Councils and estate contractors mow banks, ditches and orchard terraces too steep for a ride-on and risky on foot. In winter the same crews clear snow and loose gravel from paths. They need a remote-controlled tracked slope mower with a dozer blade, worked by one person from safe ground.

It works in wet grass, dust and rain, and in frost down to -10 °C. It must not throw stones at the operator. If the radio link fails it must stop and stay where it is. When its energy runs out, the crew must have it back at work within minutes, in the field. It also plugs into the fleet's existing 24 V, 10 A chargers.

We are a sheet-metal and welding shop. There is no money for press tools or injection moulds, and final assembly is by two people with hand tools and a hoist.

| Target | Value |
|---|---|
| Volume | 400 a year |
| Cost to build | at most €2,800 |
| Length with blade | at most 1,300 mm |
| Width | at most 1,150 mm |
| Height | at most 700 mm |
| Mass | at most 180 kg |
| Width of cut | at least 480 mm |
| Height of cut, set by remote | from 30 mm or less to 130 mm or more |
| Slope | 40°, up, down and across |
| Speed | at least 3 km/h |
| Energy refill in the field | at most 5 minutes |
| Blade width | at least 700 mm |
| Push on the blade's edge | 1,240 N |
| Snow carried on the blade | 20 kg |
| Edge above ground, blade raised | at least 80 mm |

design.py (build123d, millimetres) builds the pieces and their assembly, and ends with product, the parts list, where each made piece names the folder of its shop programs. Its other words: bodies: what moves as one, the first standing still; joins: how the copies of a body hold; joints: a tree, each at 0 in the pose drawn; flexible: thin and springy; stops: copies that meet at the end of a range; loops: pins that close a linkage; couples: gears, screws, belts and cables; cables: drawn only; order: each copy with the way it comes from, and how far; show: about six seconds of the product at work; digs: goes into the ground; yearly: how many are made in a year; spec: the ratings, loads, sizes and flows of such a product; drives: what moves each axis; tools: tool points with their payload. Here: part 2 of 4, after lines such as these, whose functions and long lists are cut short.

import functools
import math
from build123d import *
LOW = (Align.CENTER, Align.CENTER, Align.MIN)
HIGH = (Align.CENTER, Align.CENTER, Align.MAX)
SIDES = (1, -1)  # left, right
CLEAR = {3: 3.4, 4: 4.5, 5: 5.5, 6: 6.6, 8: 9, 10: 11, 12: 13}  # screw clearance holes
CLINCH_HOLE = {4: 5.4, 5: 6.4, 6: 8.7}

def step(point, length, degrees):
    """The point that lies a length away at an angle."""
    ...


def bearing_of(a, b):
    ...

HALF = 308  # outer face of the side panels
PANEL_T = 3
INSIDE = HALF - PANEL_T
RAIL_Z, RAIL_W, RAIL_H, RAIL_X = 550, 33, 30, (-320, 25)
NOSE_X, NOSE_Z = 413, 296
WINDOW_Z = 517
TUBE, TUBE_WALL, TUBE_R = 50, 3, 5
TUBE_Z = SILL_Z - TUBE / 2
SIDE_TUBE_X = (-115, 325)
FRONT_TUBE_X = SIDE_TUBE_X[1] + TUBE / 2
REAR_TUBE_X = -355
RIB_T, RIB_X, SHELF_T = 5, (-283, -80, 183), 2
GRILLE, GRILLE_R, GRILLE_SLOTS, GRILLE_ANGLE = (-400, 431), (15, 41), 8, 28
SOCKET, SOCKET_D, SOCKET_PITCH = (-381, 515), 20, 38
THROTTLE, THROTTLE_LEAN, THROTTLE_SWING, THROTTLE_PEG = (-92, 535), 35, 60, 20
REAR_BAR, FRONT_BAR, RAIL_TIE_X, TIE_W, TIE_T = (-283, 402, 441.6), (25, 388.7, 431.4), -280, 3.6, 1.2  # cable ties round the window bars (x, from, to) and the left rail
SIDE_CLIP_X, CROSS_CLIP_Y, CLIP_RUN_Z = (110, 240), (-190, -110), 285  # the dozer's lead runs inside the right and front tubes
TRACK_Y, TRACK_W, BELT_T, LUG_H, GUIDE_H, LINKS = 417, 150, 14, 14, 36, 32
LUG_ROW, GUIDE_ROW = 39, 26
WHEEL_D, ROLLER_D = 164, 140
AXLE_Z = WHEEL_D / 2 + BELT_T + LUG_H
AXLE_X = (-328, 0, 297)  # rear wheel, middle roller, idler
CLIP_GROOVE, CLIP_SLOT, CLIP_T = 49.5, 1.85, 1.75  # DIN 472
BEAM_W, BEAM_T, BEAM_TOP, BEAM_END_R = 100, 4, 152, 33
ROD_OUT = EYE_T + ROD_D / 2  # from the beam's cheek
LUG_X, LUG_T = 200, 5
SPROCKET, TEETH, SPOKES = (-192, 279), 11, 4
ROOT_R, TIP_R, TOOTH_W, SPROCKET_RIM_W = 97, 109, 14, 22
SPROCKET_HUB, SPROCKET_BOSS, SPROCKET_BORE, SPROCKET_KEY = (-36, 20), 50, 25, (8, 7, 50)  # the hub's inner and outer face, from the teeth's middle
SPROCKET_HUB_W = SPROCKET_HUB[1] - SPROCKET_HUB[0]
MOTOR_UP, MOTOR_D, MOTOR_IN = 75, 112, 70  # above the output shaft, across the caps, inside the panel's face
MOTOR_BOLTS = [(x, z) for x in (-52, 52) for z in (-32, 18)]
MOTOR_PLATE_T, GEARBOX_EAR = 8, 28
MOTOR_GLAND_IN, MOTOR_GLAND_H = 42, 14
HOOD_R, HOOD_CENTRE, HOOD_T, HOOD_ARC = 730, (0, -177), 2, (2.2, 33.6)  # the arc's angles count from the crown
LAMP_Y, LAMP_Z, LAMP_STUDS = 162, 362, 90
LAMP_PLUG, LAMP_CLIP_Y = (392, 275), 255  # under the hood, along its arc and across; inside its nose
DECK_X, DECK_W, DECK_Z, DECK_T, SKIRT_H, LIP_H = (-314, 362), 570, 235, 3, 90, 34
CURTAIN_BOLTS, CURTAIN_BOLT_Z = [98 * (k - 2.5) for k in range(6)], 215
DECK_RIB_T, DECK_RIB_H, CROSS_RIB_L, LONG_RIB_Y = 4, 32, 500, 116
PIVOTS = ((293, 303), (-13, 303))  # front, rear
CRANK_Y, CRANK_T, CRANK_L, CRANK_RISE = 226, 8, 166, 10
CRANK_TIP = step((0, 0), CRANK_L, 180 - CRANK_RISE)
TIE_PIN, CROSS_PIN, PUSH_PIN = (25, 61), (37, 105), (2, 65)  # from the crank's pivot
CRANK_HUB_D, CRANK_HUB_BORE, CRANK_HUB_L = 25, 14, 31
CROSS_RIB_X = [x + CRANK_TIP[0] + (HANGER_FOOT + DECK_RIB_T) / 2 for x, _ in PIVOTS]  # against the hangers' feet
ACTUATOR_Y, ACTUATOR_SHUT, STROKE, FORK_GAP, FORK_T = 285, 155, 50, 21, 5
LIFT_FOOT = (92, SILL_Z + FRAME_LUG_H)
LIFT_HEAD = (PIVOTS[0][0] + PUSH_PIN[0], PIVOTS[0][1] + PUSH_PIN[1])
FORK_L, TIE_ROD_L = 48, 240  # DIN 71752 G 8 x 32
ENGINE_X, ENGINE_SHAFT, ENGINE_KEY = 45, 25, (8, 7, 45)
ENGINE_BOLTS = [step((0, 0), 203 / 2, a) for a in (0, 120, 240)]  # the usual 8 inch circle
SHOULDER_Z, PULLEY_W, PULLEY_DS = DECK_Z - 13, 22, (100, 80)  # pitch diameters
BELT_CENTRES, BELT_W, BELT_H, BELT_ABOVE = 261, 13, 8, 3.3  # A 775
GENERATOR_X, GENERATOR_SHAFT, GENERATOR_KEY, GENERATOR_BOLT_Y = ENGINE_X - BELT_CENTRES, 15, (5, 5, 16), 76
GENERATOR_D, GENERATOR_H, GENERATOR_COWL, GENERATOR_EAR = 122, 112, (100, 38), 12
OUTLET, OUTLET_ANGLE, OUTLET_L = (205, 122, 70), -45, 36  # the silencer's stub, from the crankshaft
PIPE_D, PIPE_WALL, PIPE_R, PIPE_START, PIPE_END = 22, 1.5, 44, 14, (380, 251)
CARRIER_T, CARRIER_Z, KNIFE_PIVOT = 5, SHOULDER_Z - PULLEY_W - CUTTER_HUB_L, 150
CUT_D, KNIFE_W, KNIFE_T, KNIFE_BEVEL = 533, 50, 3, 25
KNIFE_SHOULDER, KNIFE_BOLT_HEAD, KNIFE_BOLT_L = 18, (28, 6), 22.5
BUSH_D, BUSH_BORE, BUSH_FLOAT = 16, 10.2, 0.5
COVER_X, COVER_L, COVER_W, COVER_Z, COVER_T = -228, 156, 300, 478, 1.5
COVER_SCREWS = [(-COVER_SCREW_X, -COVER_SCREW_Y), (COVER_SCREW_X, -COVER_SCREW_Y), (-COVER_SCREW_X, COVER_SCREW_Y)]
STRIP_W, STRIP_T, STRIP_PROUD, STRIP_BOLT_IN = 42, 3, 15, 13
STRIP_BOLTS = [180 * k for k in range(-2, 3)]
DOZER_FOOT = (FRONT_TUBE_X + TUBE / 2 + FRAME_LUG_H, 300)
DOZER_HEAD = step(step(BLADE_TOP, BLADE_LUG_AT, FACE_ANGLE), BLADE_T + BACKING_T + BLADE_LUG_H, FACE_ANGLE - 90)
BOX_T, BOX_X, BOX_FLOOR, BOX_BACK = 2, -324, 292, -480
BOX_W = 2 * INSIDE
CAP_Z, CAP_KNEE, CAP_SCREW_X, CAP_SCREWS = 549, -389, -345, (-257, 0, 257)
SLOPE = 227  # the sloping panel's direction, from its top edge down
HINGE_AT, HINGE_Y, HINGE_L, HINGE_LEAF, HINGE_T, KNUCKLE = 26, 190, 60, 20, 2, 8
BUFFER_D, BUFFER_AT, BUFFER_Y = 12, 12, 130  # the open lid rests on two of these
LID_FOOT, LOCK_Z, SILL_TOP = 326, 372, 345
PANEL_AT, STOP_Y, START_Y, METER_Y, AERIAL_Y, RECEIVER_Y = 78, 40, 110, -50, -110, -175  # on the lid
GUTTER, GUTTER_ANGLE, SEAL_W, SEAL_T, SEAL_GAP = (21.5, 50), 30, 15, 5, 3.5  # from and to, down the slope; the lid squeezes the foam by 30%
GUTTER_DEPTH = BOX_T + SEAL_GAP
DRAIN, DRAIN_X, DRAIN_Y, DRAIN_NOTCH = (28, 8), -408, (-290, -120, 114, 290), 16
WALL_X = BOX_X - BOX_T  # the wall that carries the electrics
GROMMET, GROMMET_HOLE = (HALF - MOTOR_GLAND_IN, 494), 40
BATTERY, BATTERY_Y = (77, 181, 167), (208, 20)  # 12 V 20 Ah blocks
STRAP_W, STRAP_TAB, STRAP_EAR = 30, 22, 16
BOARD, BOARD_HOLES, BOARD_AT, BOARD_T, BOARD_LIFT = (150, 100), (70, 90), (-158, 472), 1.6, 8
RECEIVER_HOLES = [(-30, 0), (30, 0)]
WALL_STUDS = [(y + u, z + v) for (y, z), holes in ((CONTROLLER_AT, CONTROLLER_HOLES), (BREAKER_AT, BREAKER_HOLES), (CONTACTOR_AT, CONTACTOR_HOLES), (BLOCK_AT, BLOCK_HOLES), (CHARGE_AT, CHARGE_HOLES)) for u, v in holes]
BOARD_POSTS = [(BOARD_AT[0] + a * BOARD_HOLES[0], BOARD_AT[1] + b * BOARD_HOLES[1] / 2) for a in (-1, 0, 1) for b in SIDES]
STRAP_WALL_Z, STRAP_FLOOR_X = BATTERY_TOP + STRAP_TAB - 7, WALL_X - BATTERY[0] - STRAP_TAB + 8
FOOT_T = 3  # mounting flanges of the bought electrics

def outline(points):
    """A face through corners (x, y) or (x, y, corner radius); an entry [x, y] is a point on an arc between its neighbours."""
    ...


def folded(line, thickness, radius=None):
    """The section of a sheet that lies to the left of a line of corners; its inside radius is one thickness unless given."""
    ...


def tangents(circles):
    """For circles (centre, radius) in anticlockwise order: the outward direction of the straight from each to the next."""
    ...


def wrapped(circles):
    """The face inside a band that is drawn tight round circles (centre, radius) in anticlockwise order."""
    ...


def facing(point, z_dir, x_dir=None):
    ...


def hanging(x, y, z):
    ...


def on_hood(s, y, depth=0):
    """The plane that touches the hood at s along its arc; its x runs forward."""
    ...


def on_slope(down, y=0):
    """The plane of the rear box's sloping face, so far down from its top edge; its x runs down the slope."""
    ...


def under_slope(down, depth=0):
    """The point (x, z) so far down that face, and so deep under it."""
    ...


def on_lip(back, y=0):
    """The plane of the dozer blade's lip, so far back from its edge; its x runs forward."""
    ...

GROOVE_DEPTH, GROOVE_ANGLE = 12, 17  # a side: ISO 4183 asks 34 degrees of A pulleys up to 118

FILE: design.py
# ---------------------------------------------------------------- rear box


def make_box_tub():
    """Front wall, floor and rear sill of the electrics box."""
    top, sill = CAP_Z - BOX_T, BOX_BACK + BOX_T
    with BuildPart() as tub:
        extrude(Plane.XZ * folded([(sill, SILL_TOP), (sill, 315), (-432, BOX_FLOOR), (BOX_X, BOX_FLOOR), (BOX_X, top), (BOX_X - 38, top)], BOX_T), amount=BOX_W / 2, both=True)
        with BuildSketch(Plane.YZ.offset(BOX_X)):  # for grommets and clinched studs
            for centres, diameter in (([(side * GROMMET[0], GROMMET[1]) for side in SIDES], GROMMET_HOLE), (WALL_STUDS, 4), (BOARD_POSTS, 4.2), ([(y, STRAP_WALL_Z) for y in BATTERY_Y], 5)):
                with Locations(*centres):
                    Circle(diameter / 2)
        extrude(amount=-BOX_T, mode=Mode.SUBTRACT)
        with Locations(*[(STRAP_FLOOR_X, y, BOX_FLOOR + BOX_T) for y in BATTERY_Y]):
            Hole(CLINCH_HOLE[6] / 2, BOX_T)
        with Locations(*[(CAP_SCREW_X, y, top) for y in CAP_SCREWS]):
            Hole(CLINCH_HOLE[6] / 2, BOX_T)
        with BuildSketch(Plane.XY.offset(BOX_FLOOR)):  # drains along the back of the floor and at both front corners, for any slope
            with Locations(*[(DRAIN_X, y) for y in DRAIN_Y]):
                SlotOverall(*DRAIN)
        extrude(amount=BOX_T, mode=Mode.SUBTRACT)
        with Locations(*[(BOX_X, side * BOX_W / 2, BOX_FLOOR) for side in SIDES]):
            Box(DRAIN_NOTCH, DRAIN_NOTCH, DRAIN_NOTCH, mode=Mode.SUBTRACT)
    return tub.part


def make_box_cap():
    """The strip across the top of the box, which carries the lid's hinges. Its edge steps down under the lid as a gutter."""
    front, step_to = BOX_X + BOX_T + 0.5, GUTTER[0] + GUTTER_DEPTH / math.tan(math.radians(GUTTER_ANGLE))
    line = [(front, CAP_Z - 24), (front, CAP_Z), under_slope(0), under_slope(GUTTER[0]), under_slope(step_to, GUTTER_DEPTH), under_slope(GUTTER[1], GUTTER_DEPTH)]
    with BuildPart() as cap:
        extrude(Plane.XZ * folded(line, BOX_T), amount=BOX_W / 2 - 0.3, both=True)
        with Locations(*[(CAP_SCREW_X, y, CAP_Z) for y in CAP_SCREWS]):
            Hole(CLEAR[6] / 2, BOX_T)
    return cap.part


def ledge_line():
    """Under the lid's edge, from the gutter down to the sill."""
    start, back = under_slope(GUTTER[1] + 0.3, GUTTER_DEPTH), BOX_BACK + GUTTER_DEPTH
    return [start, step(start, (back - start[0]) / math.cos(math.radians(SLOPE)), SLOPE), (back, SILL_TOP)]


def make_lid_ledge():
    """Welded inside a panel, it carries the seal under the lid's side."""
    with BuildPart() as ledge:
        extrude(Plane.XZ * folded(ledge_line(), BOX_T), amount=SEAL_W / 2, both=True)
    return ledge.part


def make_box_lid():
    """The sloping control panel and the back of the box."""
    knee = step((CAP_KNEE, CAP_Z), (BOX_BACK - CAP_KNEE) / math.cos(math.radians(SLOPE)), SLOPE)
    with BuildPart() as lid:
        extrude(Plane.XZ * folded([step((CAP_KNEE, CAP_Z), HINGE_AT + 0.5, SLOPE), knee, (BOX_BACK, LID_FOOT)], BOX_T), amount=BOX_W / 2 - 2, both=True)
        for y, diameter in ((STOP_Y, 22.3), (START_Y, 19.2), (METER_Y, 28.3), (AERIAL_Y, 10.2), *[(RECEIVER_Y + u, 4) for u, _ in RECEIVER_HOLES]):
            with Locations(on_slope(HINGE_AT + PANEL_AT, y)):
                Hole(diameter / 2, BOX_T)
        with BuildSketch(Plane.YZ.offset(BOX_BACK)):  # the cam lock's hole, with two flats
            with Locations((0, LOCK_Z)):
                Circle(19.2 / 2)
                Rectangle(16.2, 20, mode=Mode.INTERSECT)
        extrude(amount=BOX_T, mode=Mode.SUBTRACT)
    return lid.part


def make_battery_strap():
    """From the wall over the battery to the floor, with an ear at each of its ends; about the battery's front lower edge."""
    deep, long, high = BATTERY
    end = long / 2 + 0.5
    with BuildPart() as strap:
        extrude(Plane.XZ * folded([(-deep - STRAP_TAB, 0), (-deep - 1, 0), (-deep - 1, high), (0, high), (0, high + STRAP_TAB)], BOX_T), amount=STRAP_W / 2, both=True)
        extrude(Plane.YZ.offset(-22) * folded([(-end, high - STRAP_EAR), (-end, high), (end, high), (end, high - STRAP_EAR)], BOX_T), amount=STRAP_W / 3, both=True)
        with Locations((STRAP_FLOOR_X - WALL_X, 0, BOX_T)):
            Hole(CLEAR[6] / 2, BOX_T)
        with BuildSketch(Plane.YZ):
            with Locations((0, STRAP_WALL_Z - BOX_FLOOR - BOX_T - 1)):
                SlotCenterToCenter(4, CLEAR[5], rotation=90)
        extrude(amount=-BOX_T, mode=Mode.SUBTRACT)
    return strap.part


def make_control_board():
    """Reads the receiver and works the relays for actuators, lamps, starter and ignition; varnished against the damp."""
    with BuildPart() as board:
        with BuildSketch():
            Rectangle(*BOARD)
            with GridLocations(*BOARD_HOLES, 3, 2):
                Circle(3.2 / 2, mode=Mode.SUBTRACT)
        extrude(amount=BOARD_T)
    return board.part


# ---------------------------------------------------------------- bought: track and drive

TRACK_WHEELS = [((AXLE_X[0], AXLE_Z), WHEEL_D / 2), ((AXLE_X[2], AXLE_Z), WHEEL_D / 2), (SPROCKET, ROOT_R)]


def track_links():
    """Places on the track's inner face at every half pitch, from the tooth on top of the sprocket: x along the track, z outward."""
    out = tangents(TRACK_WHEELS)
    wraps = [math.radians((out[k] - out[k - 1]) % 360) for k in range(3)]
    runs = [math.dist(step(*TRACK_WHEELS[k], out[k]), step(*TRACK_WHEELS[(k + 1) % 3], out[k])) for k in range(3)]
    inner = sum(runs) + sum(wrap * r for wrap, (_, r) in zip(wraps, TRACK_WHEELS))
    cord = (inner / (2 * math.pi) - ROOT_R * LINKS / TEETH) / (LINKS / TEETH - 1)  # the cords' depth, at which track and sprocket have one pitch
    length, places = inner + 2 * math.pi * cord, []
    for half_link in range(2 * LINKS):
        s, k = (half_link * length / (2 * LINKS) + math.radians(90 - out[1]) % (2 * math.pi) * (ROOT_R + cord)) % length, 2
        while s > (stretch := wraps[k] * (TRACK_WHEELS[k][1] + cord) + runs[k]):
            s, k = s - stretch, (k + 1) % 3
        centre, r = TRACK_WHEELS[k]
        bent = min(s, wraps[k] * (r + cord))
        angle = out[k - 1] + math.degrees(bent / (r + cord))
        x, z = step(step(centre, r, angle), s - bent, angle + 90)
        places.append(Location((x, 0, z), (0, 90 - angle, 0)))
    return places


def make_track():
    """A corded rubber loop about y = 0: two rows of forked lugs outside, two rows of guide teeth and the sprocket's pockets inside."""
    places = track_links()
    foot = [(-10, -7), (-22, -16), (-12, -31), (-3, -27), (2, -35), (19, -28), (11, -9)]  # half of a lug's foot
    sunk, lean = 5, 18
    with BuildPart() as link:
        with BuildSketch(Plane.XY.offset(BELT_T - sunk)):
            with Locations((0, LUG_ROW), (0, -LUG_ROW)):
                add(outline(foot + [(-x, -y) for x, y in foot]))
        extrude(amount=LUG_H + sunk, taper=lean)
        with BuildSketch(Plane.XY.offset(3).rotated((180, 0, 0))):
            with Locations((0, GUIDE_ROW), (0, -GUIDE_ROW)):
                RectangleRounded(28, 24, 10)
        extrude(amount=GUIDE_H + 3, taper=13)
    with BuildPart() as pocket:
        extrude(Plane.XZ * outline([(-15, -4), (15, -4), (6, TIP_R - ROOT_R + 0.5), (-6, TIP_R - ROOT_R + 0.5)]), amount=TOOTH_W / 2 + 1, both=True)
        with BuildSketch():
            add(outline([step((0, 0), 12 if k % 2 else 3, 45 * k) for k in range(8)]))
        extrude(amount=BELT_T + 2, dir=(0, 0, 1))
    with BuildPart() as track:
        with BuildSketch(Plane.XZ):
            add(wrapped([(centre, r + BELT_T) for centre, r in TRACK_WHEELS]))
            add(wrapped(TRACK_WHEELS), mode=Mode.SUBTRACT)
        extrude(amount=TRACK_W / 2, both=True)
        with Locations(*places[0::2]):
            add(pocket.part, mode=Mode.SUBTRACT)
        with Locations(*places[1::2]):
            add(link.part)
    return track.part


SPROCKET_SEAT = TRACK_Y + SPROCKET_HUB[0] - HALF


def screw_heads(places, across, high):
    """The socket heads of a bought unit's own screws."""
    with BuildPart() as head:
        Cylinder(across / 2, high, align=LOW)
        with BuildSketch(Plane.XY.offset(high)):
            RegularPolygon(across / 3.5, 6)
        extrude(amount=-0.6 * high, mode=Mode.SUBTRACT)
    return [place * head.part for place in places]


def make_gearbox():
    """The gearmotor's case, about its output shaft: z outward from the panel's face, y up."""
    with BuildPart() as case:
        extrude(Plane.XY.offset(10) * wrapped([((0, 0), 50), ((0, MOTOR_UP), MOTOR_D / 2)]), amount=GEARBOX_EAR - 10, dir=(0, 0, 1))
        fillet(case.edges().group_by(Axis.Z)[-1], 3)
        with Locations(*MOTOR_BOLTS):
            Cylinder(10, GEARBOX_EAR, align=LOW)
        extrude(Plane.XY.offset(10) * wrapped([(MOTOR_BOLTS[k], 9) for k in (0, 2, 3, 1)]), amount=GEARBOX_EAR - 12, dir=(0, 0, 1))
        extrude(Plane.XY.offset(GEARBOX_EAR) * wrapped([((0, 0), 42), ((0, 30), 30)]), amount=26, dir=(0, 0, 1))
        with Locations((0, 0, GEARBOX_EAR)):
            Cone(32, 26, SPROCKET_SEAT - GEARBOX_EAR - 6, align=LOW)
        add(screw_heads([Pos(*step((0, MOTOR_UP), 44, a), GEARBOX_EAR) for a in (30, 90, 150)], 8, 2.5))  # the motor's tie screws
        add(screw_heads([Pos(side * 42, 52, GEARBOX_EAR) for side in SIDES], 7, 2.5))  # the cover's screws
        with Locations((0, 62, GEARBOX_EAR)), GridLocations(30, 0, 2, 1):  # webs from the gear case to the motor's flange
            Box(5, 32, 14, align=LOW)
        with BuildSketch(Plane.XY.offset(GEARBOX_EAR + 18)):  # the gear cover's joint
            add(wrapped([((0, 0), 43), ((0, 30), 31)]))
            add(wrapped([((0, 0), 41.4), ((0, 30), 29.4)]), mode=Mode.SUBTRACT)
        extrude(amount=0.8, mode=Mode.SUBTRACT)
        with Locations(*MOTOR_BOLTS):
            Cylinder(CLEAR[8] / 2, GEARBOX_EAR, align=LOW, mode=Mode.SUBTRACT)
        with Locations((0, 0, 20)):
            Cylinder(30.1 / 2, SPROCKET_SEAT, align=LOW, mode=Mode.SUBTRACT)
            Cylinder(41 / 2, 12.2, align=LOW, mode=Mode.SUBTRACT)
    return case.part


def make_drive_motor():
    with BuildPart() as motor:
        with Locations((0, MOTOR_UP, 10)):
            Cylinder(MOTOR_D / 2 - 2, MOTOR_IN - 3, align=HIGH)
        with Locations(facing((0, MOTOR_UP + MOTOR_D / 2 - 4, -MOTOR_GLAND_IN), (0, 1, 0), (1, 0, 0))):  # the lead's gland
            add(hexagon(22, 9))
            Cylinder(19 / 2, MOTOR_GLAND_H + 4, align=LOW)
    return motor.part


def make_drive_motor_cap():
    """Houses the brake and the Hall sensors."""
    with BuildPart() as cap:
        with Locations((0, MOTOR_UP, -MOTOR_IN)):
            Cylinder(MOTOR_D / 2, 13, align=LOW)
        fillet(cap.edges().group_by(Axis.Z)[0], 3)
        add(screw_heads([hanging(*step((0, MOTOR_UP), 44, a), -MOTOR_IN) for a in (30, 150, 270)], 8, 2.5))
    return cap.part


def keyed_shaft(sections, key, key_at, tapped=None):
    """A shaft of sections (diameter, from, to) along z, with a key's seat toward +x and a tapped hole (size, from, to)."""
    with BuildPart() as shaft:
        for diameter, low, high in sections:
            with Locations((0, 0, low)):
                Cylinder(diameter / 2, high - low, align=LOW)
        seat = next(d for d, low, high in sections if low < key_at < high)
        with BuildSketch(Plane.YZ.offset(key_floor(seat, key))):
            with Locations((0, key_at)):
                SlotOverall(key[2], key[0], rotation=90)
        extrude(amount=key[1], mode=Mode.SUBTRACT)
        if tapped:
            with Locations((0, 0, tapped[1])):
                Cylinder(tapped[0] / 2, tapped[2] - tapped[1], align=LOW, mode=Mode.SUBTRACT)
    return shaft.part


def key_floor(shaft, key):
    return round(shaft) / 2 - {5: 3, 6: 3.5, 8: 4}[key[0]]


def make_key(key):
    """DIN 6885 A, along z, with its underside on x = 0."""
    with BuildPart() as piece:
        with BuildSketch(Plane.YZ):
            SlotOverall(key[2], key[0], rotation=90)
        extrude(amount=key[1])
    return piece.part


DRIVE_THREAD = (SPROCKET_SEAT + SPROCKET_HUB_W - 1, SPROCKET_SEAT + SPROCKET_HUB_W + 20)


def make_drive_shaft():
    return keyed_shaft([(40, 20.1, 32.1), (30, 32.1, SPROCKET_SEAT), (SPROCKET_BORE - 0.02, SPROCKET_SEAT, DRIVE_THREAD[0]), (12, *DRIVE_THREAD)], SPROCKET_KEY, SPROCKET_SEAT + SPROCKET_HUB_W / 2 - 0.5)


def ring(outside, bore, height):
    with BuildPart() as piece:
        Cylinder(outside / 2, height, align=LOW)
        Cylinder(bore / 2, height, align=LOW, mode=Mode.SUBTRACT)
    return piece.part


def make_circlip():
    with BuildPart() as clip:
        with BuildSketch():
            Circle(CLIP_GROOVE / 2)
            with Locations((0, -0.9)):
                Circle(CLIP_GROOVE / 2 - 3.5, mode=Mode.SUBTRACT)
            with Locations((-6, -20.8), (6, -20.8)):
                Circle(2.6)
                Circle(1.25, mode=Mode.SUBTRACT)
            Rectangle(7.3, CLIP_GROOVE, align=(Align.CENTER, Align.MAX), mode=Mode.SUBTRACT)
        extrude(amount=CLIP_T)
    return clip.part


def make_flanged_bush():
    """12 x 14 x 15, moulded 0.08 over its seat; the flange seats on z = 0."""
    with BuildPart() as bush:
        Cylinder(20 / 2, 1, align=LOW)
        Cylinder((CRANK_HUB_BORE + 0.08) / 2, 14, align=HIGH)
        Hole(12.06 / 2)
    return bush.part


# ---------------------------------------------------------------- bought: actuator, about its rear pin, rod along x, motor toward y

ACT_GEAR, ACT_NOSE, ACT_OFF, ACT_ROD, ACT_PISTON = (12, 40), 135, 38, 20, (45, 51)
ACT_MOTOR_L = 65
LIFT_GLAND, DOZER_GLAND = facing((ACT_GEAR[0], ACT_OFF + 10, 0), (-1, 0, 0)), hanging(22, 40, -19.3)
GLAND_H = 5


def make_actuator_body(gland):
    with BuildPart() as body:
        with BuildSketch(Plane.YZ.offset(ACT_GEAR[0])):
            with Locations((ACT_OFF / 2, 0)):
                RectangleRounded(ACT_OFF + 42, 38.6, 14)
        extrude(amount=ACT_GEAR[1] - ACT_GEAR[0])
        fillet(body.edges().group_by(Axis.X)[0], 3)
        with BuildSketch(Plane.YZ.offset(ACT_GEAR[1] - 8)):  # the gear cover's joint
            with Locations((ACT_OFF / 2, 0)):
                Rectangle(100, 60)
                RectangleRounded(ACT_OFF + 41, 37.6, 13.5, mode=Mode.SUBTRACT)
        extrude(amount=0.8, mode=Mode.SUBTRACT)
        with BuildSketch(Plane.YZ.offset(ACT_GEAR[1])):
            Rectangle(36, 31)
            chamfer(vertices(), 5)
        extrude(amount=ACT_NOSE - 4 - ACT_GEAR[1])
        with BuildSketch(Plane.YZ.offset(ACT_GEAR[1])):
            with Locations((ACT_OFF, 0)):
                Circle(19)
        extrude(amount=ACT_MOTOR_L)
        fillet(body.edges().filter_by(GeomType.CIRCLE).group_by(Axis.X)[-1], 3)
        with Locations((ACT_GEAR[1] + ACT_MOTOR_L, ACT_OFF, 0)):
            Cylinder(6, 6, rotation=(0, 90, 0))
        with BuildSketch(*[Plane.YZ.offset(ACT_GEAR[1] + x) for x in (3, ACT_MOTOR_L - 6)]):  # the joints of the motor's can
            with Locations((ACT_OFF, 0)):
                Circle(20)
                Circle(18.5, mode=Mode.SUBTRACT)
        extrude(amount=0.8, mode=Mode.SUBTRACT)
        with Locations((ACT_GEAR[1], 16, 0)):  # the lugs by which the tube is screwed on
            Box(12, 11, 35, align=(Align.MIN, Align.CENTER, Align.CENTER))
        add(screw_heads([*[facing((ACT_GEAR[1] + ACT_MOTOR_L, ACT_OFF + side * 12.5, 0), (1, 0, 0)) for side in SIDES], *[facing((ACT_GEAR[1] + 6, 16, side * 17.5), (0, 0, side)) for side in SIDES],
                         *[facing((ACT_GEAR[1] + 6, -7, side * 15.5), (0, 0, side)) for side in SIDES], facing((ACT_GEAR[1] + 9, -18, 0), (0, -1, 0))], 5.5, 1.8))
        with Locations(gland):
            Cylinder(9 / 2, GLAND_H, align=LOW)
        extrude(outline([(ACT_GEAR[0], -10), (ACT_GEAR[0], 10), (0, 10), [-10, 0], (0, -10)]), amount=ACT_ROD / 2, both=True)
        Cylinder(8.2 / 2, ACT_ROD, mode=Mode.SUBTRACT)
        with Locations(Plane.YZ.offset(ACT_PISTON[0])):
            Cylinder(24 / 2, ACT_PISTON[1] - ACT_PISTON[0] + STROKE, align=LOW, mode=Mode.SUBTRACT)
            Cylinder(ACT_ROD / 2 + 0.05, ACT_NOSE, align=LOW, mode=Mode.SUBTRACT)
    return body.part

def make_actuator_wiper():
    with BuildPart() as wiper:
        with BuildSketch(Plane.YZ.offset(ACT_NOSE - 4)):
            Rectangle(36, 31)
            chamfer(vertices(), 5)
            Circle(ACT_ROD / 2 + 0.05, mode=Mode.SUBTRACT)
        extrude(amount=4)
    return wiper.part


def make_actuator_rod():
    with BuildPart() as rod:
        with Locations(Plane.YZ.offset(ACT_PISTON[0])):
            Cylinder(ACT_ROD / 2, ACTUATOR_SHUT + 10 - ACT_PISTON[0], align=LOW)
            Cylinder(23.9 / 2, ACT_PISTON[1] - ACT_PISTON[0], align=LOW)
        chamfer(rod.edges().group_by(Axis.X)[-1], 1.5)
        with Locations((ACTUATOR_SHUT, 0, 0)):
            Cylinder(8.2 / 2, 2 * ACT_ROD, mode=Mode.SUBTRACT)
    return rod.part


def make_tie_fork():
    """DIN 71752 G 8 x 32, about its pin, with the thread toward +x."""
    with BuildPart() as fork:
        with Locations((13, 0, 0)):
            Box(50, 16, 16)
        chamfer(fork.edges().filter_by(Axis.Z).group_by(Axis.X)[0], 3)
        with Locations(Plane.YZ.offset(38)):
            Cylinder(7, FORK_L - 38, align=LOW)
        with Locations((10, 0, 0)):
            Box(44, 16, CRANK_T + 0.4, mode=Mode.SUBTRACT)
        with Locations(Plane.YZ.offset(32)):
            Cylinder(8 / 2, FORK_L, align=LOW, mode=Mode.SUBTRACT)
        Cylinder(8.1 / 2, 16, mode=Mode.SUBTRACT)
    return fork.part


# ---------------------------------------------------------------- bought: engine and generator, about their shafts on the mounting face

CASE_H, COWL_H, COWL_BACK = 160, 222, -122
STARTER, STARTER_R, GOVERNOR = (-48, 96, 70), 30, (30, 120, 140)
ENGINE_SOCKET = (STARTER[0] - STARTER_R - 14, STARTER[1], 146)
STARTER_POSTS = [(STARTER[0] - STARTER_R - 6, STARTER[1] + side * 8, 100) for side in SIDES]


def make_engine_block():
    with BuildPart() as block:
        Cylinder(92, 50, align=LOW)
        Cylinder(84, CASE_H, align=LOW)
        with Locations(*ENGINE_BOLTS):
            Cylinder(14, 24, align=LOW)
        Cylinder(60 / 2, 8, align=HIGH)
        with Locations((140, 0, 100)):  # cylinder and head with their fins, and the valve cover
            Box(130, 80, 84)
            with GridLocations(10, 0, 9, 1):
                Box(3, 116, 112)
        with Locations((212, 0, 100)):
            Box(16, 70, 74)
        with Locations(STARTER):
            Cylinder(STARTER_R, CASE_H - STARTER[2], align=LOW)
        with Locations(ENGINE_SOCKET):  # keyed and latching, for the ignition, the starter's solenoid and the fuel valve
            Box(20, 20, 14, align=(Align.MIN, Align.CENTER, Align.CENTER))
        with Locations(*STARTER_POSTS):
            Cylinder(4, 12, rotation=(0, 90, 0), align=LOW)
        with Locations((-40, -98, 30)):  # oil filler
            Cylinder(14, 110, align=LOW)
        with Locations(GOVERNOR):  # the bracket where the throttle cable ends
            Box(16, 110, 20)
        with Locations((0, 0, -8)):
            Cylinder(30.1 / 2, 48, align=LOW, mode=Mode.SUBTRACT)
        with Locations((0, 0, 30)):
            Cylinder(44 / 2, 10.2, align=LOW, mode=Mode.SUBTRACT)
        with Locations(*ENGINE_BOLTS):
            Cylinder(8 / 2, 24, align=LOW, mode=Mode.SUBTRACT)
    return block.part


def make_engine_cowl():
    """The fan housing with the slotted recoil starter on top."""
    with BuildPart() as cowl:
        for z, inset in ((CASE_H, 0), (COWL_H - 35, 0), (COWL_H - 10, 10), (COWL_H, 30)):
            with BuildSketch(Plane.XY.offset(z)):
                add(wrapped([((0, 0), -COWL_BACK - inset), ((135 - inset / 2, 0), 62 - inset)]))
        loft(ruled=True)
        with Locations((0, 0, COWL_H)):
            Cone(88, 76, 46, align=LOW)
        with Locations(*[(0, 0, COWL_H + z) for z in (12, 24, 36)]), PolarLocations(84, 24):
            Box(24, 14, 9, mode=Mode.SUBTRACT)
        with Locations((0, 0, COWL_H + 46)):
            Cylinder(50, 3, align=LOW)
        with Locations((COWL_BACK + 6, 0, CASE_H + 16)):  # seat of the tank
            Box(16, 80, 32)
    return cowl.part


def make_fuel_tank():
    """1.2 litres, with its filler cap."""
    with BuildPart() as tank:
        with Locations((COWL_BACK - 2 - 32, -25, 115)):
            Box(64, 200, 112, align=LOW)
        fillet(tank.edges(), 14)
        with BuildSketch(Plane((COWL_BACK - 2 - 32, -25, 170))):  # the seam of its two halves
            RectangleRounded(64, 203, 14)
        extrude(amount=2)
        with Locations((-156, -88, 215)):  # shoulder, neck and cap
            Cone(31, 27, 18, align=LOW)
            Cylinder(22, 28, align=LOW)
        with Locations((-156, -88, 243)):
            Cylinder(27, 20, align=LOW)
        fillet(tank.edges().group_by(Axis.Z)[-1], 2)
    return tank.part


def make_air_filter():
    with BuildPart() as box:
        with Locations((140, -140, 112)):
            Box(120, 56, 92)
        fillet(box.edges(), 12)
        with Locations((140, -58, 100)):  # carburettor
            Box(44, 56, 44, align=(Align.CENTER, Align.MAX, Align.CENTER))
        with Locations((140, -84, 78)):  # its fuel valve, which is open only while its coil is fed
            Cylinder(10, 32, align=HIGH)
        with Locations((92, -150, 158)):  # choke lever
            Box(8, 20, 26, align=LOW)
    return box.part


def on_outlet(along):
    """So far out on the silencer's stub, with z along it."""
    (x, z), (dx, dz) = step(OUTLET[::2], along, OUTLET_ANGLE), step((0, 0), 1, OUTLET_ANGLE)
    return facing((x, OUTLET[1], z), (dx, 0, dz), (-dz, 0, dx))


def make_silencer():
    with BuildPart() as can:
        with Locations((145, 122, 95)):
            Box(120, 76, 110)
        fillet(can.edges(), 16)
        with Locations((140, 58, 100)):
            Box(44, 28, 36, align=(Align.CENTER, Align.MIN, Align.CENTER))
        with Locations(on_outlet(OUTLET_L)):
            Cylinder(PIPE_D / 2 - PIPE_WALL - 0.1, OUTLET_L + 12, align=HIGH)
            Cylinder(PIPE_D / 2 - PIPE_WALL - 1, OUTLET_L + 12, align=HIGH, mode=Mode.SUBTRACT)
    return can.part


CRANK_END, GENERATOR_END = CARRIER_Z - CARRIER_T + 1 - DECK_Z, SHOULDER_Z - PULLEY_W + 1 - DECK_Z
ENGINE_KEY_Z, GENERATOR_KEY_Z = SHOULDER_Z - 28 - DECK_Z, SHOULDER_Z - 10 - DECK_Z
GENERATOR_POSTS = [(x, 28, GENERATOR_H + GENERATOR_COWL[1]) for x in (-10, 14)]


def make_crankshaft():
    shoulder = SHOULDER_Z - DECK_Z
    return keyed_shaft([(ENGINE_SHAFT - 0.02, CRANK_END, shoulder), (30, shoulder, 30.1), (43, 30.1, 40.1)], ENGINE_KEY, ENGINE_KEY_Z, (10, CRANK_END, CRANK_END + 30))


def make_generator():
    """Its own fan draws air in through the cowl, over the rectifier and regulator, and blows it out round the foot."""
    with BuildPart() as case:
        with BuildSketch():
            SlotCenterToCenter(2 * GENERATOR_BOLT_Y, 28, rotation=90)
        extrude(amount=GENERATOR_EAR)
        Cylinder(GENERATOR_D / 2, GENERATOR_H, align=LOW)
        fillet(case.edges().group_by(Axis.Z)[-1], 8)
        with Locations((0, 0, GENERATOR_H)):
            Cylinder(GENERATOR_COWL[0] / 2, GENERATOR_COWL[1], align=LOW)
        for z, diameter in ((42, GENERATOR_D), (GENERATOR_H + GENERATOR_COWL[1] / 2, GENERATOR_COWL[0])):
            with Locations((0, 0, z)), PolarLocations(diameter / 2, 20):
                Box(16, 9, 26, mode=Mode.SUBTRACT)
        with Locations((GENERATOR_D / 2, 0, DECK_RIB_H / 2)):  # the jack screw bears here
            Box(10, 20, 16, align=(Align.MAX, Align.CENTER, Align.CENTER))
        with Locations(*GENERATOR_POSTS):
            Cylinder(6, TERMINAL_H, align=LOW)
        Cylinder(40 / 2, 5, align=HIGH)
        with Locations((0, 0, -5)):
            Cylinder(20.1 / 2, 35, align=LOW, mode=Mode.SUBTRACT)
        with Locations((0, 0, 20)):
            Cylinder(32 / 2, 10.2, align=LOW, mode=Mode.SUBTRACT)
        with Locations((0, GENERATOR_BOLT_Y), (0, -GENERATOR_BOLT_Y)):
            Cylinder(CLEAR[8] / 2, GENERATOR_EAR, align=LOW, mode=Mode.SUBTRACT)
            Cylinder(12 / 2, 3, align=LOW, mode=Mode.SUBTRACT)  # room for the bolt's square neck
    return case.part


def make_generator_shaft():
    shoulder = SHOULDER_Z - DECK_Z
    return keyed_shaft([(GENERATOR_SHAFT - 0.02, GENERATOR_END, shoulder), (20, shoulder, 20.1), (31, 20.1, 30.1)], GENERATOR_KEY, GENERATOR_KEY_Z, (6, GENERATOR_END, GENERATOR_END + 18))


def make_v_belt():
    """About the crankshaft and the middle of the grooves."""
    def loop(grow):
        return wrapped([((0, 0), PULLEY_DS[0] / 2 + grow), ((-BELT_CENTRES, 0), PULLEY_DS[1] / 2 + grow)])
    sole = BELT_W / 2 - BELT_H * math.tan(math.radians(GROOVE_ANGLE))
    top = PULLEY_DS[0] / 2 + BELT_ABOVE
    with BuildPart() as belt:
        sweep(Plane.XZ * outline([(top, -BELT_W / 2), (top, BELT_W / 2), (top - BELT_H, sole), (top - BELT_H, -sole)]), path=loop(0).wire().fix_degenerate_edges(0.01))
    return belt.part


# ---------------------------------------------------------------- bought: electrics, on their mounting faces


def flanged_unit(size, holes, hole, fins=0, terminals=()):
    """A case on a mounting flange, with cooling fins and terminals (x, y, diameter) on top."""
    with BuildPart() as unit:
        with BuildSketch():
            RectangleRounded(max(size[0], 2 * max(x for x, _ in holes) + 14), max(size[1], 2 * max(y for _, y in holes) + 14), 3)
            with Locations(*holes):
                Circle(hole / 2, mode=Mode.SUBTRACT)
        extrude(amount=FOOT_T)
        with BuildSketch():
            RectangleRounded(size[0], size[1], 2)
        extrude(amount=size[2])
        if fins:
            with Locations((0, 0, size[2])), GridLocations(size[0] / (fins + 1), 0, fins, 1):
                Box(3, size[1] * 0.5, 8, align=LOW)
        for x, y, diameter in terminals:
            with Locations((x, y, size[2])):
                Cylinder(diameter / 2, TERMINAL_H, align=LOW)
    return unit.part


TERMINAL_H = 6
CONTROLLER, CONTROLLER_POSTS = (110, 92, 36), [(44, 35, 17), (24, 35, 17), (0, 35, 8), (-22, 35, 12), (-44, 35, 12)]
BREAKER, BREAKER_POSTS = (36, 82, 50), [(x, y, 9) for y in (-31, 31) for x in (-9, 9)]
CONTACTOR, CONTACTOR_POSTS = (46, 44, 44), [(-12, 8, 10), (12, 8, 10), (0, -13, 6)]
BLOCK, BLOCK_POSTS = (118, 36, 24), [(17 * k, y, 8) for y in (-9, 9) for k in range(-3, 4)]
RECEIVER, RECEIVER_POSTS = (44, 26, 14), [(-12, 0, 7), (4, 0, 7)]
CHARGE_BLOCK, CHARGE_POSTS = (50, 36, 24), [(x, y, 8) for y in (-9, 9) for x in (-18, -6, 6, 18)]
BATTERY_POSTS = [(-58, side * 72) for side in SIDES]


def make_battery():
    """About the middle of its front lower edge."""
    with BuildPart() as battery:
        Box(*BATTERY, align=(Align.MAX, Align.CENTER, Align.MIN))
        fillet(battery.edges().filter_by(Axis.Z), 4)
        chamfer(battery.edges().group_by(Axis.Z)[0] + battery.edges().group_by(Axis.Z)[-1], 1.5)
        with Locations(*[(x, y, BATTERY[2]) for x, y in BATTERY_POSTS]):
            Cylinder(7, TERMINAL_H, align=LOW)
    return battery.part


def make_fan_frame():
    with BuildPart() as frame:
        with BuildSketch():
            RectangleRounded(80, 80, 4)
            Circle(76.4 / 2, mode=Mode.SUBTRACT)
            with GridLocations(71.5, 71.5, 2, 2):
                Circle(4.3 / 2, mode=Mode.SUBTRACT)
        extrude(amount=25)
        Cylinder(35 / 2, 3, align=LOW)
        with PolarLocations(28, 4):
            Box(24, 4, 3, align=LOW)
        Cylinder(8 / 2, 18, align=LOW)
    return frame.part


def make_fan_rotor():
    with BuildPart() as rotor:
        with Locations((0, 0, 3.2)):
            Cylinder(35 / 2, 20, align=LOW)
        with Locations((0, 0, 13.5)), PolarLocations(26, 7):
            Box(20, 20, 1.2, rotation=(45, 0, 0))
        Cylinder(8.1 / 2, 18.1, align=LOW, mode=Mode.SUBTRACT)
    return rotor.part


def make_socket():
    """A flanged socket with its cap shut."""
    with BuildPart() as socket:
        with BuildSketch():
            add(outline([(-25, -5, 3), (-13, -13, 3), (13, -13, 3), (25, -5, 3), (25, 5, 3), (13, 13, 3), (-13, 13, 3), (-25, 5, 3)]))
            with GridLocations(SOCKET_PITCH, 0, 2, 1):
                Circle(CLEAR[3] / 2, mode=Mode.SUBTRACT)
        extrude(amount=FOOT_T, dir=(0, 0, 1))
        with BuildSketch():
            RectangleRounded(28, 24, 4)
        extrude(amount=10)
        with Locations((0, 12, 7)):
            Cylinder(3, 26, rotation=(0, 90, 0))
        Cylinder(SOCKET_D / 2, 24, align=HIGH)
    return socket.part


LAMP_BASE_H, LAMP_H, LAMP_WINDOW = 6, 22, (102, 38, 8)


def make_lamp_base():
    with BuildPart() as base:
        with BuildSketch():
            RectangleRounded(138, 72, 24)
        extrude(amount=LAMP_BASE_H)
        fillet(base.edges().group_by(Axis.Z)[-1], 2)
        with GridLocations(80, 68, 2, 2):
            Cylinder(4, LAMP_BASE_H, align=LOW)
        with BuildSketch(Plane.XY.offset(2)):  # the seam of its gasket
            Rectangle(150, 90)
            RectangleRounded(136.6, 70.6, 23.3, mode=Mode.SUBTRACT)
        extrude(amount=0.8, mode=Mode.SUBTRACT)
        with GridLocations(LAMP_STUDS, 0, 2, 1):
            Cylinder(5 / 2, 12, align=HIGH)
        Cylinder(9 / 2, 6, align=HIGH)
    return base.part


def make_lamp_rim():
    with BuildPart() as rim:
        with BuildSketch(Plane.XY.offset(LAMP_BASE_H)):
            RectangleRounded(130, 64, 20)
        extrude(amount=LAMP_H - LAMP_BASE_H, taper=8)
        fillet(rim.edges().group_by(Axis.Z)[-1], 5)
        with BuildSketch(Plane.XY.offset(LAMP_BASE_H)):  # the bead by which it is sealed on
            RectangleRounded(133, 67, 21.5)
        extrude(amount=3)
        with BuildSketch():
            RectangleRounded(*LAMP_WINDOW)
        extrude(amount=LAMP_H, mode=Mode.SUBTRACT)
    return rim.part


def make_lamp_lens():
    with BuildPart() as lens:
        with BuildSketch(Plane.XY.offset(LAMP_BASE_H)):
            RectangleRounded(*LAMP_WINDOW)
        extrude(amount=LAMP_H - LAMP_BASE_H - 1)
        with Locations((0, 0, LAMP_H - 4)), GridLocations(0, 11, 1, 3):
            Cylinder(5, LAMP_WINDOW[0] - 12, rotation=(0, 90, 0))
        with Locations((0, 0, LAMP_H - 0.5)), GridLocations(15, 0, 5, 1):  # these part the ribs into a cell for each diode
            Box(1, LAMP_WINDOW[1], 3, align=LOW, mode=Mode.SUBTRACT)
    return lens.part


PLUG_Z, PLUG_L, SOCKET_L = 7, 16, 24  # the leads' height over the base


def make_lamp_socket():
    """On an adhesive base, with its mouth on x = 0; the lamp's own lead leaves toward +x."""
    with BuildPart() as socket:
        Box(SOCKET_L, 14, 2 * PLUG_Z - 2, align=(Align.MIN, Align.CENTER, Align.MIN))
        with Locations((0, 0, PLUG_Z)):
            add(plug_nose(0.1), mode=Mode.SUBTRACT)
    return socket.part


def plug_nose(play=0):
    """One corner is cut off as its key."""
    wide, high = 5 + play, 3 + play
    with BuildPart() as nose:
        extrude(Plane.YZ * outline([(-wide, -high), (wide, -high), (wide, high - 2), (wide - 2, high), (-wide, high)]), amount=12 + play, dir=(1, 0, 0))
    return nose.part


def make_lamp_plug():
    """About the socket's mouth, with its latch on top."""
    with BuildPart() as plug:
        with Locations((0, 0, PLUG_Z)):
            Box(PLUG_L, 14, 10, align=(Align.MAX, Align.CENTER, Align.CENTER))
            add(plug_nose())
        with Locations((-2, 0, PLUG_Z + 5)):
            Box(20, 6, 1.5, align=LOW)
    return plug.part


CLIP_CABLE_Z = 4.5


def make_cable_clip():
    """An adhesive base with a hook, for a lead along x."""
    with BuildPart() as clip:
        Box(19, 19, 1.5, align=LOW)
        extrude(Plane.YZ * outline([(-4.5, 1), (-3, 1), (-3, 7.2, 2), (3, 7.2, 2), (3, 4), (4.5, 4), (4.5, 8.7, 3), (-4.5, 8.7, 3)]), amount=5, both=True)
    return clip.part


def make_aerial():
    """A sealed stub on a threaded foot."""
    with BuildPart() as aerial:
        Cylinder(16 / 2, 8, align=LOW)
        Cone(11 / 2, 8 / 2, 48, align=LOW)
        fillet(aerial.edges().group_by(Axis.Z)[-1], 3)
        Cylinder(10 / 2, 10, align=HIGH)
    return aerial.part


def make_top_seal():
    """Foam strip along y, drawn as thick as it is sold; it lies on z = 0."""
    with BuildPart() as seal:
        Box(SEAL_W, BOX_W, SEAL_T, align=LOW)
    return seal.part


def make_side_seal():
    """The same strip, laid over a ledge."""
    with BuildPart() as seal:
        extrude(Plane.XZ * folded(ledge_line()[::-1], SEAL_T, 2 * BOX_T), amount=SEAL_W / 2, both=True)
    return seal.part


THROTTLE_T, THROTTLE_ARM = 25, 80


def make_throttle_body():
    """About its screw: x forward, y up, z away from the rail. The lever swings in a slot and is held by a friction washer."""
    with BuildPart() as body:
        extrude(outline([(-44, -24, 12), (-8, -37, 20), (46, -28, 8), (48, 2, 6), (34, 12), [0, 34], (-42, 14, 10)]), amount=THROTTLE_T, dir=(0, 0, 1))
        fillet(body.edges().group_by(Axis.Z)[-1], 4)
        with Locations((0, 0, THROTTLE_T)):
            Cylinder(22, 2, align=LOW)
            with BuildSketch(Plane.XY.offset(THROTTLE_T)):
                RegularPolygon(5, 6, major_radius=False)
            extrude(amount=7)
            Cylinder(3, 12, align=LOW)
        with BuildSketch(Plane.XY.offset(11)):
            Circle(14.1)
            ends = (90 - THROTTLE_LEAN, 90 - THROTTLE_LEAN + THROTTLE_SWING)
            add(outline([step((0, 0), 6, ends[0] - 90), step(step((0, 0), 6, ends[0] - 90), 60, ends[0]), step(step((0, 0), 6, ends[1] + 90), 60, ends[1]), step((0, 0), 6, ends[1] + 90)]))
            Circle(5, mode=Mode.SUBTRACT)
        extrude(amount=3, mode=Mode.SUBTRACT)
        Cylinder(6 / 2, 10.5, align=LOW, mode=Mode.SUBTRACT)
        with Locations((THROTTLE_PEG, 0)):
            Cylinder(5.3 / 2, 4, align=HIGH)
    return body.part


def make_throttle_lever():
    """Along x from its pivot, with a T grip."""
    with BuildPart() as lever:
        with BuildSketch(Plane.XY.offset(11)):
            Circle(14)
            Rectangle(THROTTLE_ARM, 12, align=(Align.MIN, Align.CENTER))
            Circle(5.05, mode=Mode.SUBTRACT)
        extrude(amount=3)
        with Locations((THROTTLE_ARM - 15, 0, 12.5)):
            Box(30, 15, 11)
        with Locations((THROTTLE_ARM, 0, 3)):
            Cylinder(8.5, 54)
        fillet(lever.edges().group_by(Axis.Z)[0] + lever.edges().group_by(Axis.Z)[-1], 4)
    return lever.part


def make_hinge_leaf(way, knuckles):
    """A leaf of a weld-on butt hinge that lies on z = 0; the pin, along y, belongs to the leaf with the outer knuckles."""
    third = HINGE_L / 3
    with BuildPart() as leaf:
        with Locations((way * (HINGE_LEAF + KNUCKLE / 2 + 0.5) / 2, 0, 0)):
            Box(HINGE_LEAF - KNUCKLE / 2 - 0.5, HINGE_L, HINGE_T, align=LOW)
        for k in knuckles:
            with Locations((0, k * third, KNUCKLE / 2)):
                Cylinder(KNUCKLE / 2, third - 0.2, rotation=(90, 0, 0))
            with Locations((way * 3, k * third, 0)):
                Box(5, third - 0.2, HINGE_T, align=LOW)
        with Locations((0, 0, KNUCKLE / 2)):
            if len(knuckles) > 1:
                Cylinder(3.9 / 2, HINGE_L - 1, rotation=(90, 0, 0))
            else:
                Cylinder(4 / 2, HINGE_L, rotation=(90, 0, 0), mode=Mode.SUBTRACT)
    return leaf.part


def make_lock_barrel():
    with BuildPart() as barrel:
        with BuildSketch():
            Circle(19 / 2)
            Rectangle(20, 16, mode=Mode.INTERSECT)
        extrude(amount=-9)
        Cone(23 / 2, 20 / 2, 2.5, align=LOW)
        Hole(13.1 / 2)
        Cylinder(15.1 / 2, 2.5, align=LOW, mode=Mode.SUBTRACT)
    return barrel.part


def make_lock_plug():
    with BuildPart() as plug:
        Cylinder(15 / 2, 2.5, align=LOW)
        Cylinder(13 / 2, 9.1, align=HIGH)
        with Locations((0, 0, -9.1)):
            Box(8, 8, 2, align=HIGH)
        Box(1.6, 8, 12, mode=Mode.SUBTRACT)
    return plug.part


def make_lock_cam():
    """Cranked back to bear behind the sill; its wings lead in and draw the lid onto the seals."""
    face = -2 * BOX_T
    with BuildPart() as cam:
        extrude(Plane.XZ * outline([(-8, -9.1), (17, -9.1), (22, face), (36, face), (36, face - 2), (23, face - 2), (18, -11.1), (-8, -11.1)]), amount=8, both=True)
        for side in SIDES:
            extrude(Plane.YZ.offset(24) * outline([(side * 8, face), (side * 16, face - 3), (side * 16, face - 5), (side * 8, face - 2)]), amount=12, dir=(1, 0, 0))
        Box(8, 8, 30, mode=Mode.SUBTRACT)
    return cam.part


def make_panel_fitting(head, head_h, barrel, deep, square=None):
    """A round or oblong head on a threaded barrel, for a hole in the lid."""
    with BuildPart() as fitting:
        with BuildSketch():
            RectangleRounded(*square, 3) if square else Circle(head / 2)
        extrude(amount=head_h)
        chamfer(fitting.edges().group_by(Axis.Z)[-1], 1)
        Cylinder(barrel / 2, deep, align=HIGH)
    return fitting.part


def make_stop_head():
    with BuildPart() as head:
        with Locations((0, 0, 11)):
            Cylinder(24 / 2, 12, align=LOW)
        with Locations((0, 0, 21)):
            Cylinder(40 / 2, 14, align=LOW)
        fillet(head.edges().group_by(Axis.Z)[-1], 7)
    return head.part


def make_stop_contacts():
    """The contact block with its fixing ring, from the back of the panel on z = 0."""
    with BuildPart() as block:
        Cylinder(29 / 2, 14, align=LOW)
        with Locations((0, 0, 14)):
            Box(30, 36, 28, align=LOW)
        Cylinder(22 / 2, 13, align=LOW, mode=Mode.SUBTRACT)
    return block.part


def make_lid_buffer():
    """As high as the hinge's knuckle, so that the lid stops at half a turn."""
    with BuildPart() as buffer:
        Cone(0.42 * BUFFER_D, BUFFER_D / 2, KNUCKLE, align=HIGH)
    return buffer.part


def make_grommet(hole, sheet, blind=False):
    """Its flange lies on z = 0; a blind one is closed by a skin."""
    r, bore = hole / 2, 0.4 * hole
    with BuildPart() as grommet:
        revolve(Plane.XZ * outline([(bore, 2.2, 1), (r + 3.5, 2.2, 1), (r + 3.5, 0), (r, 0), (r, -sheet), (r + 1.8, -sheet), (r - 0.5, -sheet - 2.2), (bore, -sheet - 2.2, 1)]), Axis.Z)
        if blind:
            Cylinder(bore + 1, 1, align=LOW)
    return grommet.part


def make_cable_tie(corners):
    """Drawn tight round corners (x, y, radius), with its head on the last of them."""
    with BuildPart() as tie:
        with BuildSketch():
            add(wrapped([((x, y), r + TIE_T) for x, y, r in corners]))
            add(wrapped([((x, y), r) for x, y, r in corners]), mode=Mode.SUBTRACT)
        extrude(amount=TIE_W / 2, both=True)
        x, y, r = corners[-1]
        with Locations((x + r + 2.5, y, 0)):
            Box(4.6, 6, TIE_W + 2)
    return tie.part


def bar_loop(bar):
    """Round a window bar and the cables behind it: inward from the panel's face, and up."""
    _, low, high = bar
    return [(0.1, high, 0.1), (0.1, low, 0.1), (PANEL_T, low, 0.1), (12, (low + high) / 2 + 3, 12)]


RAIL_LOOP = [(RAIL_W - 6, -6, 6), (6, -6, 6), (0.6, WINDOW_Z - RAIL_Z, 0.6), (RAIL_W - 8, -40, 4), (RAIL_W - 1, -RAIL_H, 1)]


# ---------------------------------------------------------------- bought: fasteners

ACROSS = {3: 5.5, 4: 7, 5: 8, 6: 10, 8: 13, 10: 16, 12: 18}
HEAD_H = {6: 4, 8: 5.3, 10: 6.4, 12: 7.5}
NUT_H = {3: 2.4, 4: 3.2, 5: 4.7, 6: 5.2, 8: 6.8, 10: 8.4, 12: 10.8}
LOCK_NUT_H = {4: 5, 5: 6.2, 6: 7, 8: 9.2, 10: 11.4, 12: 14.4}
WASHER = {6: (12, 6.4, 1.6), 8: (16, 8.4, 1.6), 10: (20, 10.5, 2), 12: (24, 13, 2.5)}
LARGE_WASHER = {8: (24, 8.4, 2), 10: (30, 10.5, 2.5), 12: (37, 13, 3)}
PIN_HEAD = {8: (14, 3, 2, 3.5), 10: (18, 4, 3.2, 4.5), 12: (20, 4, 3.2, 5.5)}  # head, its height, cross hole, from the end


def hexagon(across, height, bore=0):
    with BuildPart() as piece:
        with BuildSketch():
            RegularPolygon(across / 2, 6, major_radius=False)
        extrude(amount=height)
        Cone(across / 2 + 1.7 * height, across / 2, height, align=LOW, mode=Mode.INTERSECT)
        if bore:
            Cylinder(bore / 2, height, align=LOW, mode=Mode.SUBTRACT)
    return piece.part


def make_hex_bolt(d, length):
    with BuildPart() as bolt:
        add(hexagon(ACROSS[d], HEAD_H[d]))
        Cylinder(d / 2, length, align=HIGH)
        chamfer(bolt.edges().group_by(Axis.Z)[0], 0.6)
    return bolt.part


def make_cap_screw(d, length):
    with BuildPart() as screw:
        Cylinder(ACROSS[d] / 2, d, align=LOW)
        Cylinder(d / 2, length, align=HIGH)
        with BuildSketch(Plane.XY.offset(d)):
            RegularPolygon({6: 5, 8: 6}[d] / 2, 6, major_radius=False)
        extrude(amount=-d / 2, mode=Mode.SUBTRACT)
    return screw.part


def make_pan_screw(d, length):
    head, high = {3: (5.6, 2.4), 5: (9.5, 3.7)}[d]
    with BuildPart() as screw:
        Cylinder(head / 2, high, align=LOW)
        fillet(screw.edges().group_by(Axis.Z)[-1], high * 0.55)
        Cylinder(d / 2, length, align=HIGH)
        with Locations((0, 0, high)), PolarLocations(0, 2, 0, 180):
            Box(head / 2, d / 5, high, mode=Mode.SUBTRACT)
    return screw.part


def make_lock_nut(d):
    with BuildPart() as nut:
        add(hexagon(ACROSS[d], NUT_H[d]))
        with Locations((0, 0, NUT_H[d])):
            Cone(0.47 * ACROSS[d], 0.4 * ACROSS[d], LOCK_NUT_H[d] - NUT_H[d], align=LOW)
        Hole(d / 2)
    return nut.part


def make_rod(d, length):
    with BuildPart() as rod:
        Cylinder(d / 2, length, align=HIGH)
    return rod.part


def make_stud(d, length):
    """A clinched stud whose head lies flush in the sheet."""
    with BuildPart() as stud:
        Cylinder(d / 2, length, align=LOW)
    return stud.part


def make_clinch_nut(d):
    body, high = {5: (8.7, 2), 6: (11, 4)}[d]
    with BuildPart() as nut:
        Cylinder(body / 2, high, align=LOW)
        Cylinder(CLINCH_HOLE[d] / 2, 0.9, align=HIGH)
        Hole(d / 2)
    return nut.part


def make_clevis_pin(d, length):
    head, high, hole, end = PIN_HEAD[d]
    with BuildPart() as pin:
        Cylinder(head / 2, high, align=LOW)
        Cylinder((d - 0.04) / 2, length, align=HIGH)
        chamfer(pin.edges().group_by(Axis.Z)[0] + pin.edges().group_by(Axis.Z)[-1], 1)
        with Locations((0, 0, end - length)):
            Cylinder(hole / 2, d, rotation=(90, 0, 0), mode=Mode.SUBTRACT)
    return pin.part


def make_split_pin(d):
    """As fitted in a pin of diameter d whose axis is z: the eye toward +y, the legs opened toward -y."""
    wire, r = 0.6 * PIN_HEAD[d][2], d / 2
    legs = [(wire / 2, r + wire / 2), (wire / 2, -r - 0.2), (wire / 2 + 5, -r - 3.2), (wire / 2 + 4.5, -r - 3.2 - wire / 2)]
    with BuildPart() as pin:
        with BuildSketch():
            add(outline([*legs, (0, -r - 0.4 - wire / 2), *[(-x, y) for x, y in legs[::-1]]]))
            with Locations((0, r + 1.22 * wire)):
                Circle(1.45 * wire)
                Circle(0.7 * wire, mode=Mode.SUBTRACT)
        extrude(amount=0.7, both=True)
    return pin.part


SHOULDER_L, SHOULDER_THREAD = 90, 16


def make_shoulder_bolt():
    with BuildPart() as bolt:
        add(hexagon(ACROSS[10], 9))
        Cylinder(22 / 2, 2, align=LOW)
        Cylinder(11.96 / 2, SHOULDER_L, align=HIGH)
        Cylinder(10 / 2, SHOULDER_L + SHOULDER_THREAD, align=HIGH)
    return bolt.part


def make_knife_bolt():
    """The knife swings on the shoulder, which is drawn tight against the carrier; the shank is plain where it passes through."""
    flange, high = KNIFE_BOLT_HEAD
    with BuildPart() as bolt:
        add(hexagon(ACROSS[10], high))
        Cone(flange / 2, flange / 2 - 1, 2, align=LOW)
        Cylinder(KNIFE_SHOULDER / 2, KNIFE_T + BUSH_FLOAT, align=HIGH)
        Cylinder(10 / 2, KNIFE_BOLT_L, align=HIGH)
        chamfer(bolt.edges().group_by(Axis.Z)[0], 0.6)
    return bolt.part


def make_carriage_bolt(length):
    """DIN 603 M8."""
    with BuildPart() as bolt:
        revolve(Plane.XZ * outline([(0, 0), (10, 0), [5.5, 3.3], (0, 4.5)]), Axis.Z)
        Box(8, 8, 5, align=HIGH)
        Cylinder(7.9 / 2, 8, align=HIGH)
        with Locations((0, 0, -8)):
            Cylinder(8 / 2, length - 8, align=HIGH)
        chamfer(bolt.edges().group_by(Axis.Z)[0], 0.6)
    return bolt.part


def make_nut(d):
    return hexagon(ACROSS[d], NUT_H[d], d)


# ---------------------------------------------------------------- where the copies go


def upright(point, y, angle=0):
    """For a piece that is drawn in the side view, about the point (x, z)."""
    return Location((point[0], y, point[1]), (90, 0, 0)) * Rot(0, 0, angle)


def sideways(side, point, y, way=1):
    """So far out on a side, with its z outward (1) or inward (-1) and its y up."""
    return facing((point[0], side * y, point[1]), (0, side * way, 0), (-side * way, 0, 0))


def both(points, y, way=1):
    return [sideways(side, point, y, way) for side in SIDES for point in points]


def crosswise(side, x, y, z):
    """For a piece that is drawn outward and up."""
    return facing((x, side * y, z), (side, 0, 0), (0, side, 0))


def on_wall(y, z, lift=0):
    return facing((WALL_X - lift, y, z), (-1, 0, 0), (0, -1, 0))


def above(places, z):
    return [place * Pos(0, 0, z) for place in places]


def behind(places, z):
    """So far under each place, and turned over."""
    return [place * Pos(0, 0, -z) * Rot(180, 0, 0) for place in places]


def plus(a, b):
    return a[0] + b[0], a[1] + b[1]


def pinned(name, places, d, length, grip):
    """A clevis pin with its washer and split pin."""
    return {name: places, name + " washer": behind(places, grip), name + " split pin": above(places, PIN_HEAD[d][3] - length)}


WHEELS = [sideways(side, (x, AXLE_Z), TRACK_Y) for side in SIDES for x in AXLE_X]
FACES = [wheel * turn for wheel in WHEELS for turn in (Rot(), Rot(0, 180, 0))]  # each wheel's outer, then inner side
FIXED_FACES, IDLER_FACES = [f for k, f in enumerate(FACES) if k % 6 < 4], [f for k, f in enumerate(FACES) if k % 6 >= 4]
ROD_YS = [(side * (TRACK_Y + way * (BEAM_W / 2 + ROD_OUT)), LUG_X if way > 0 else RIB_X[2]) for side in SIDES for way in SIDES]
ROD_SEATS = [facing((x + way * LUG_T / 2, y, AXLE_Z), (way, 0, 0), (0, 0, 1)) for y, x in ROD_YS for way in SIDES]
DRIVES = both([SPROCKET], HALF)
CHEEKS = [way * (FORK_GAP + FORK_T) / 2 for way in SIDES]
FORK_W, FORK_PLAY = FORK_GAP + 2 * FORK_T, 0.4  # a pin's end play is shared between both faces of its two washers
TIPS, TIES = [plus(p, CRANK_TIP) for p in PIVOTS], [plus(p, TIE_PIN) for p in PIVOTS]
LIFT_OUT, DOZER_OUT = math.dist(LIFT_FOOT, LIFT_HEAD) - ACTUATOR_SHUT, math.dist(DOZER_FOOT, DOZER_HEAD) - ACTUATOR_SHUT
LIFTERS = [upright(LIFT_FOOT, side * ACTUATOR_Y, bearing_of(LIFT_FOOT, LIFT_HEAD)) for side in SIDES]
PUSHER = upright(DOZER_FOOT, 0, bearing_of(DOZER_FOOT, DOZER_HEAD)) * Rot(180, 0, 0)
FORKS = [*both([LIFT_FOOT, LIFT_HEAD], ACTUATOR_Y - FORK_W / 2, -1), *[sideways(1, p, FORK_W / 2) for p in (DOZER_FOOT, DOZER_HEAD)]]
TIE_FORKS = [upright(point, side * CRANK_Y, angle) for side in SIDES for point, angle in zip(TIES, (180, 0))]
ENGINE, GENERATOR = Pos(ENGINE_X, 0, DECK_Z), Pos(GENERATOR_X, 0, DECK_Z)
PULLEY_Z = SHOULDER_Z - PULLEY_W / 2
KNIVES = [Pos(ENGINE_X + side * KNIFE_PIVOT, 0, CARRIER_Z - CARRIER_T - KNIFE_T - BUSH_FLOAT) * Rot(0, 0, 90 - 90 * side) for side in SIDES]
LIP = facing((DECK_X[1], 0, CURTAIN_BOLT_Z), (1, 0, 0), (0, 1, 0))
LIP_BOLTS = [LIP * Pos(y, 0, 0) for y in CURTAIN_BOLTS]
COVER_TOP = [Pos(COVER_X + x, y, COVER_Z) for x, y in COVER_SCREWS]
GENERATOR_EARS = [Pos(GENERATOR_X, side * GENERATOR_BOLT_Y, DECK_Z) for side in SIDES]
JACK = facing((CROSS_RIB_X[1], 0, DECK_Z + DECK_RIB_H / 2), (1, 0, 0), (0, 0, 1))
LAMPS = [facing((NOSE_X, side * LAMP_Y, LAMP_Z), (1, 0, 0), (0, 1, 0)) for side in SIDES]
LAMP_PLUGS = [place * Pos(-SOCKET_L / 2, 0, 0) for place in behind([Location(on_hood(LAMP_PLUG[0], side * LAMP_PLUG[1])) for side in SIDES], HOOD_T + 0.1)]
HOOD_CLIPS = [facing((NOSE_X - HOOD_T, side * LAMP_CLIP_Y, LAMP_Z), (-1, 0, 0), (0, 1, 0)) for side in SIDES]
FRAME_CLIPS = [*[facing((x, TUBE - INSIDE, CLIP_RUN_Z), (0, 1, 0), (1, 0, 0)) for x in SIDE_CLIP_X], *[facing((SIDE_TUBE_X[1], y, CLIP_RUN_Z), (-1, 0, 0), (0, 1, 0)) for y in CROSS_CLIP_Y]]
STRIP_TOP = [Location(on_lip(STRIP_BOLT_IN, y)) for y in STRIP_BOLTS]

CAP_TOP = [Pos(CAP_SCREW_X, y, CAP_Z) for y in CAP_SCREWS]
STRAP_SEATS, STRAP_FEET = [on_wall(y, STRAP_WALL_Z) for y in BATTERY_Y], [Pos(STRAP_FLOOR_X, y, BOX_FLOOR + BOX_T) for y in BATTERY_Y]
SOCKET_SEATS = both([(SOCKET[0] + way * SOCKET_PITCH / 2, SOCKET[1]) for way in SIDES], HALF)
HINGES = [Location(on_slope(HINGE_AT, side * HINGE_Y)) for side in SIDES]
STOP, START, METER, AERIAL = (Location(on_slope(HINGE_AT + PANEL_AT, y)) for y in (STOP_Y, START_Y, METER_Y, AERIAL_Y))
RECEIVER_AT = behind([Location(on_slope(HINGE_AT + PANEL_AT, RECEIVER_Y))], BOX_T)[0] * Rot(0, 0, 90)
RECEIVER_SEATS = [RECEIVER_AT * Pos(*hole) for hole in RECEIVER_HOLES]
LEDGES = [Pos(0, side * (INSIDE - SEAL_W / 2), 0) for side in SIDES]
LOCK = facing((BOX_BACK, 0, LOCK_Z), (-1, 0, 0), (0, 0, -1))
FAN, THROTTLE_AT = sideways(-1, GRILLE, INSIDE, -1), upright(THROTTLE, HALF - RAIL_W)

PLACES = {
    "Left panel": [Pos(0, HALF, 0)],
    "Right panel": [Pos(0, -HALF, 0)],
    "Side tube": [Pos(SIDE_TUBE_X[0], side * (INSIDE - TUBE / 2), TUBE_Z) for side in SIDES],
    "Cross member": [Location((x, -INSIDE, z), (0, 0, 90)) for x, z in ((FRONT_TUBE_X, TUBE_Z), (REAR_TUBE_X, BOX_FLOOR - TUBE / 2))],
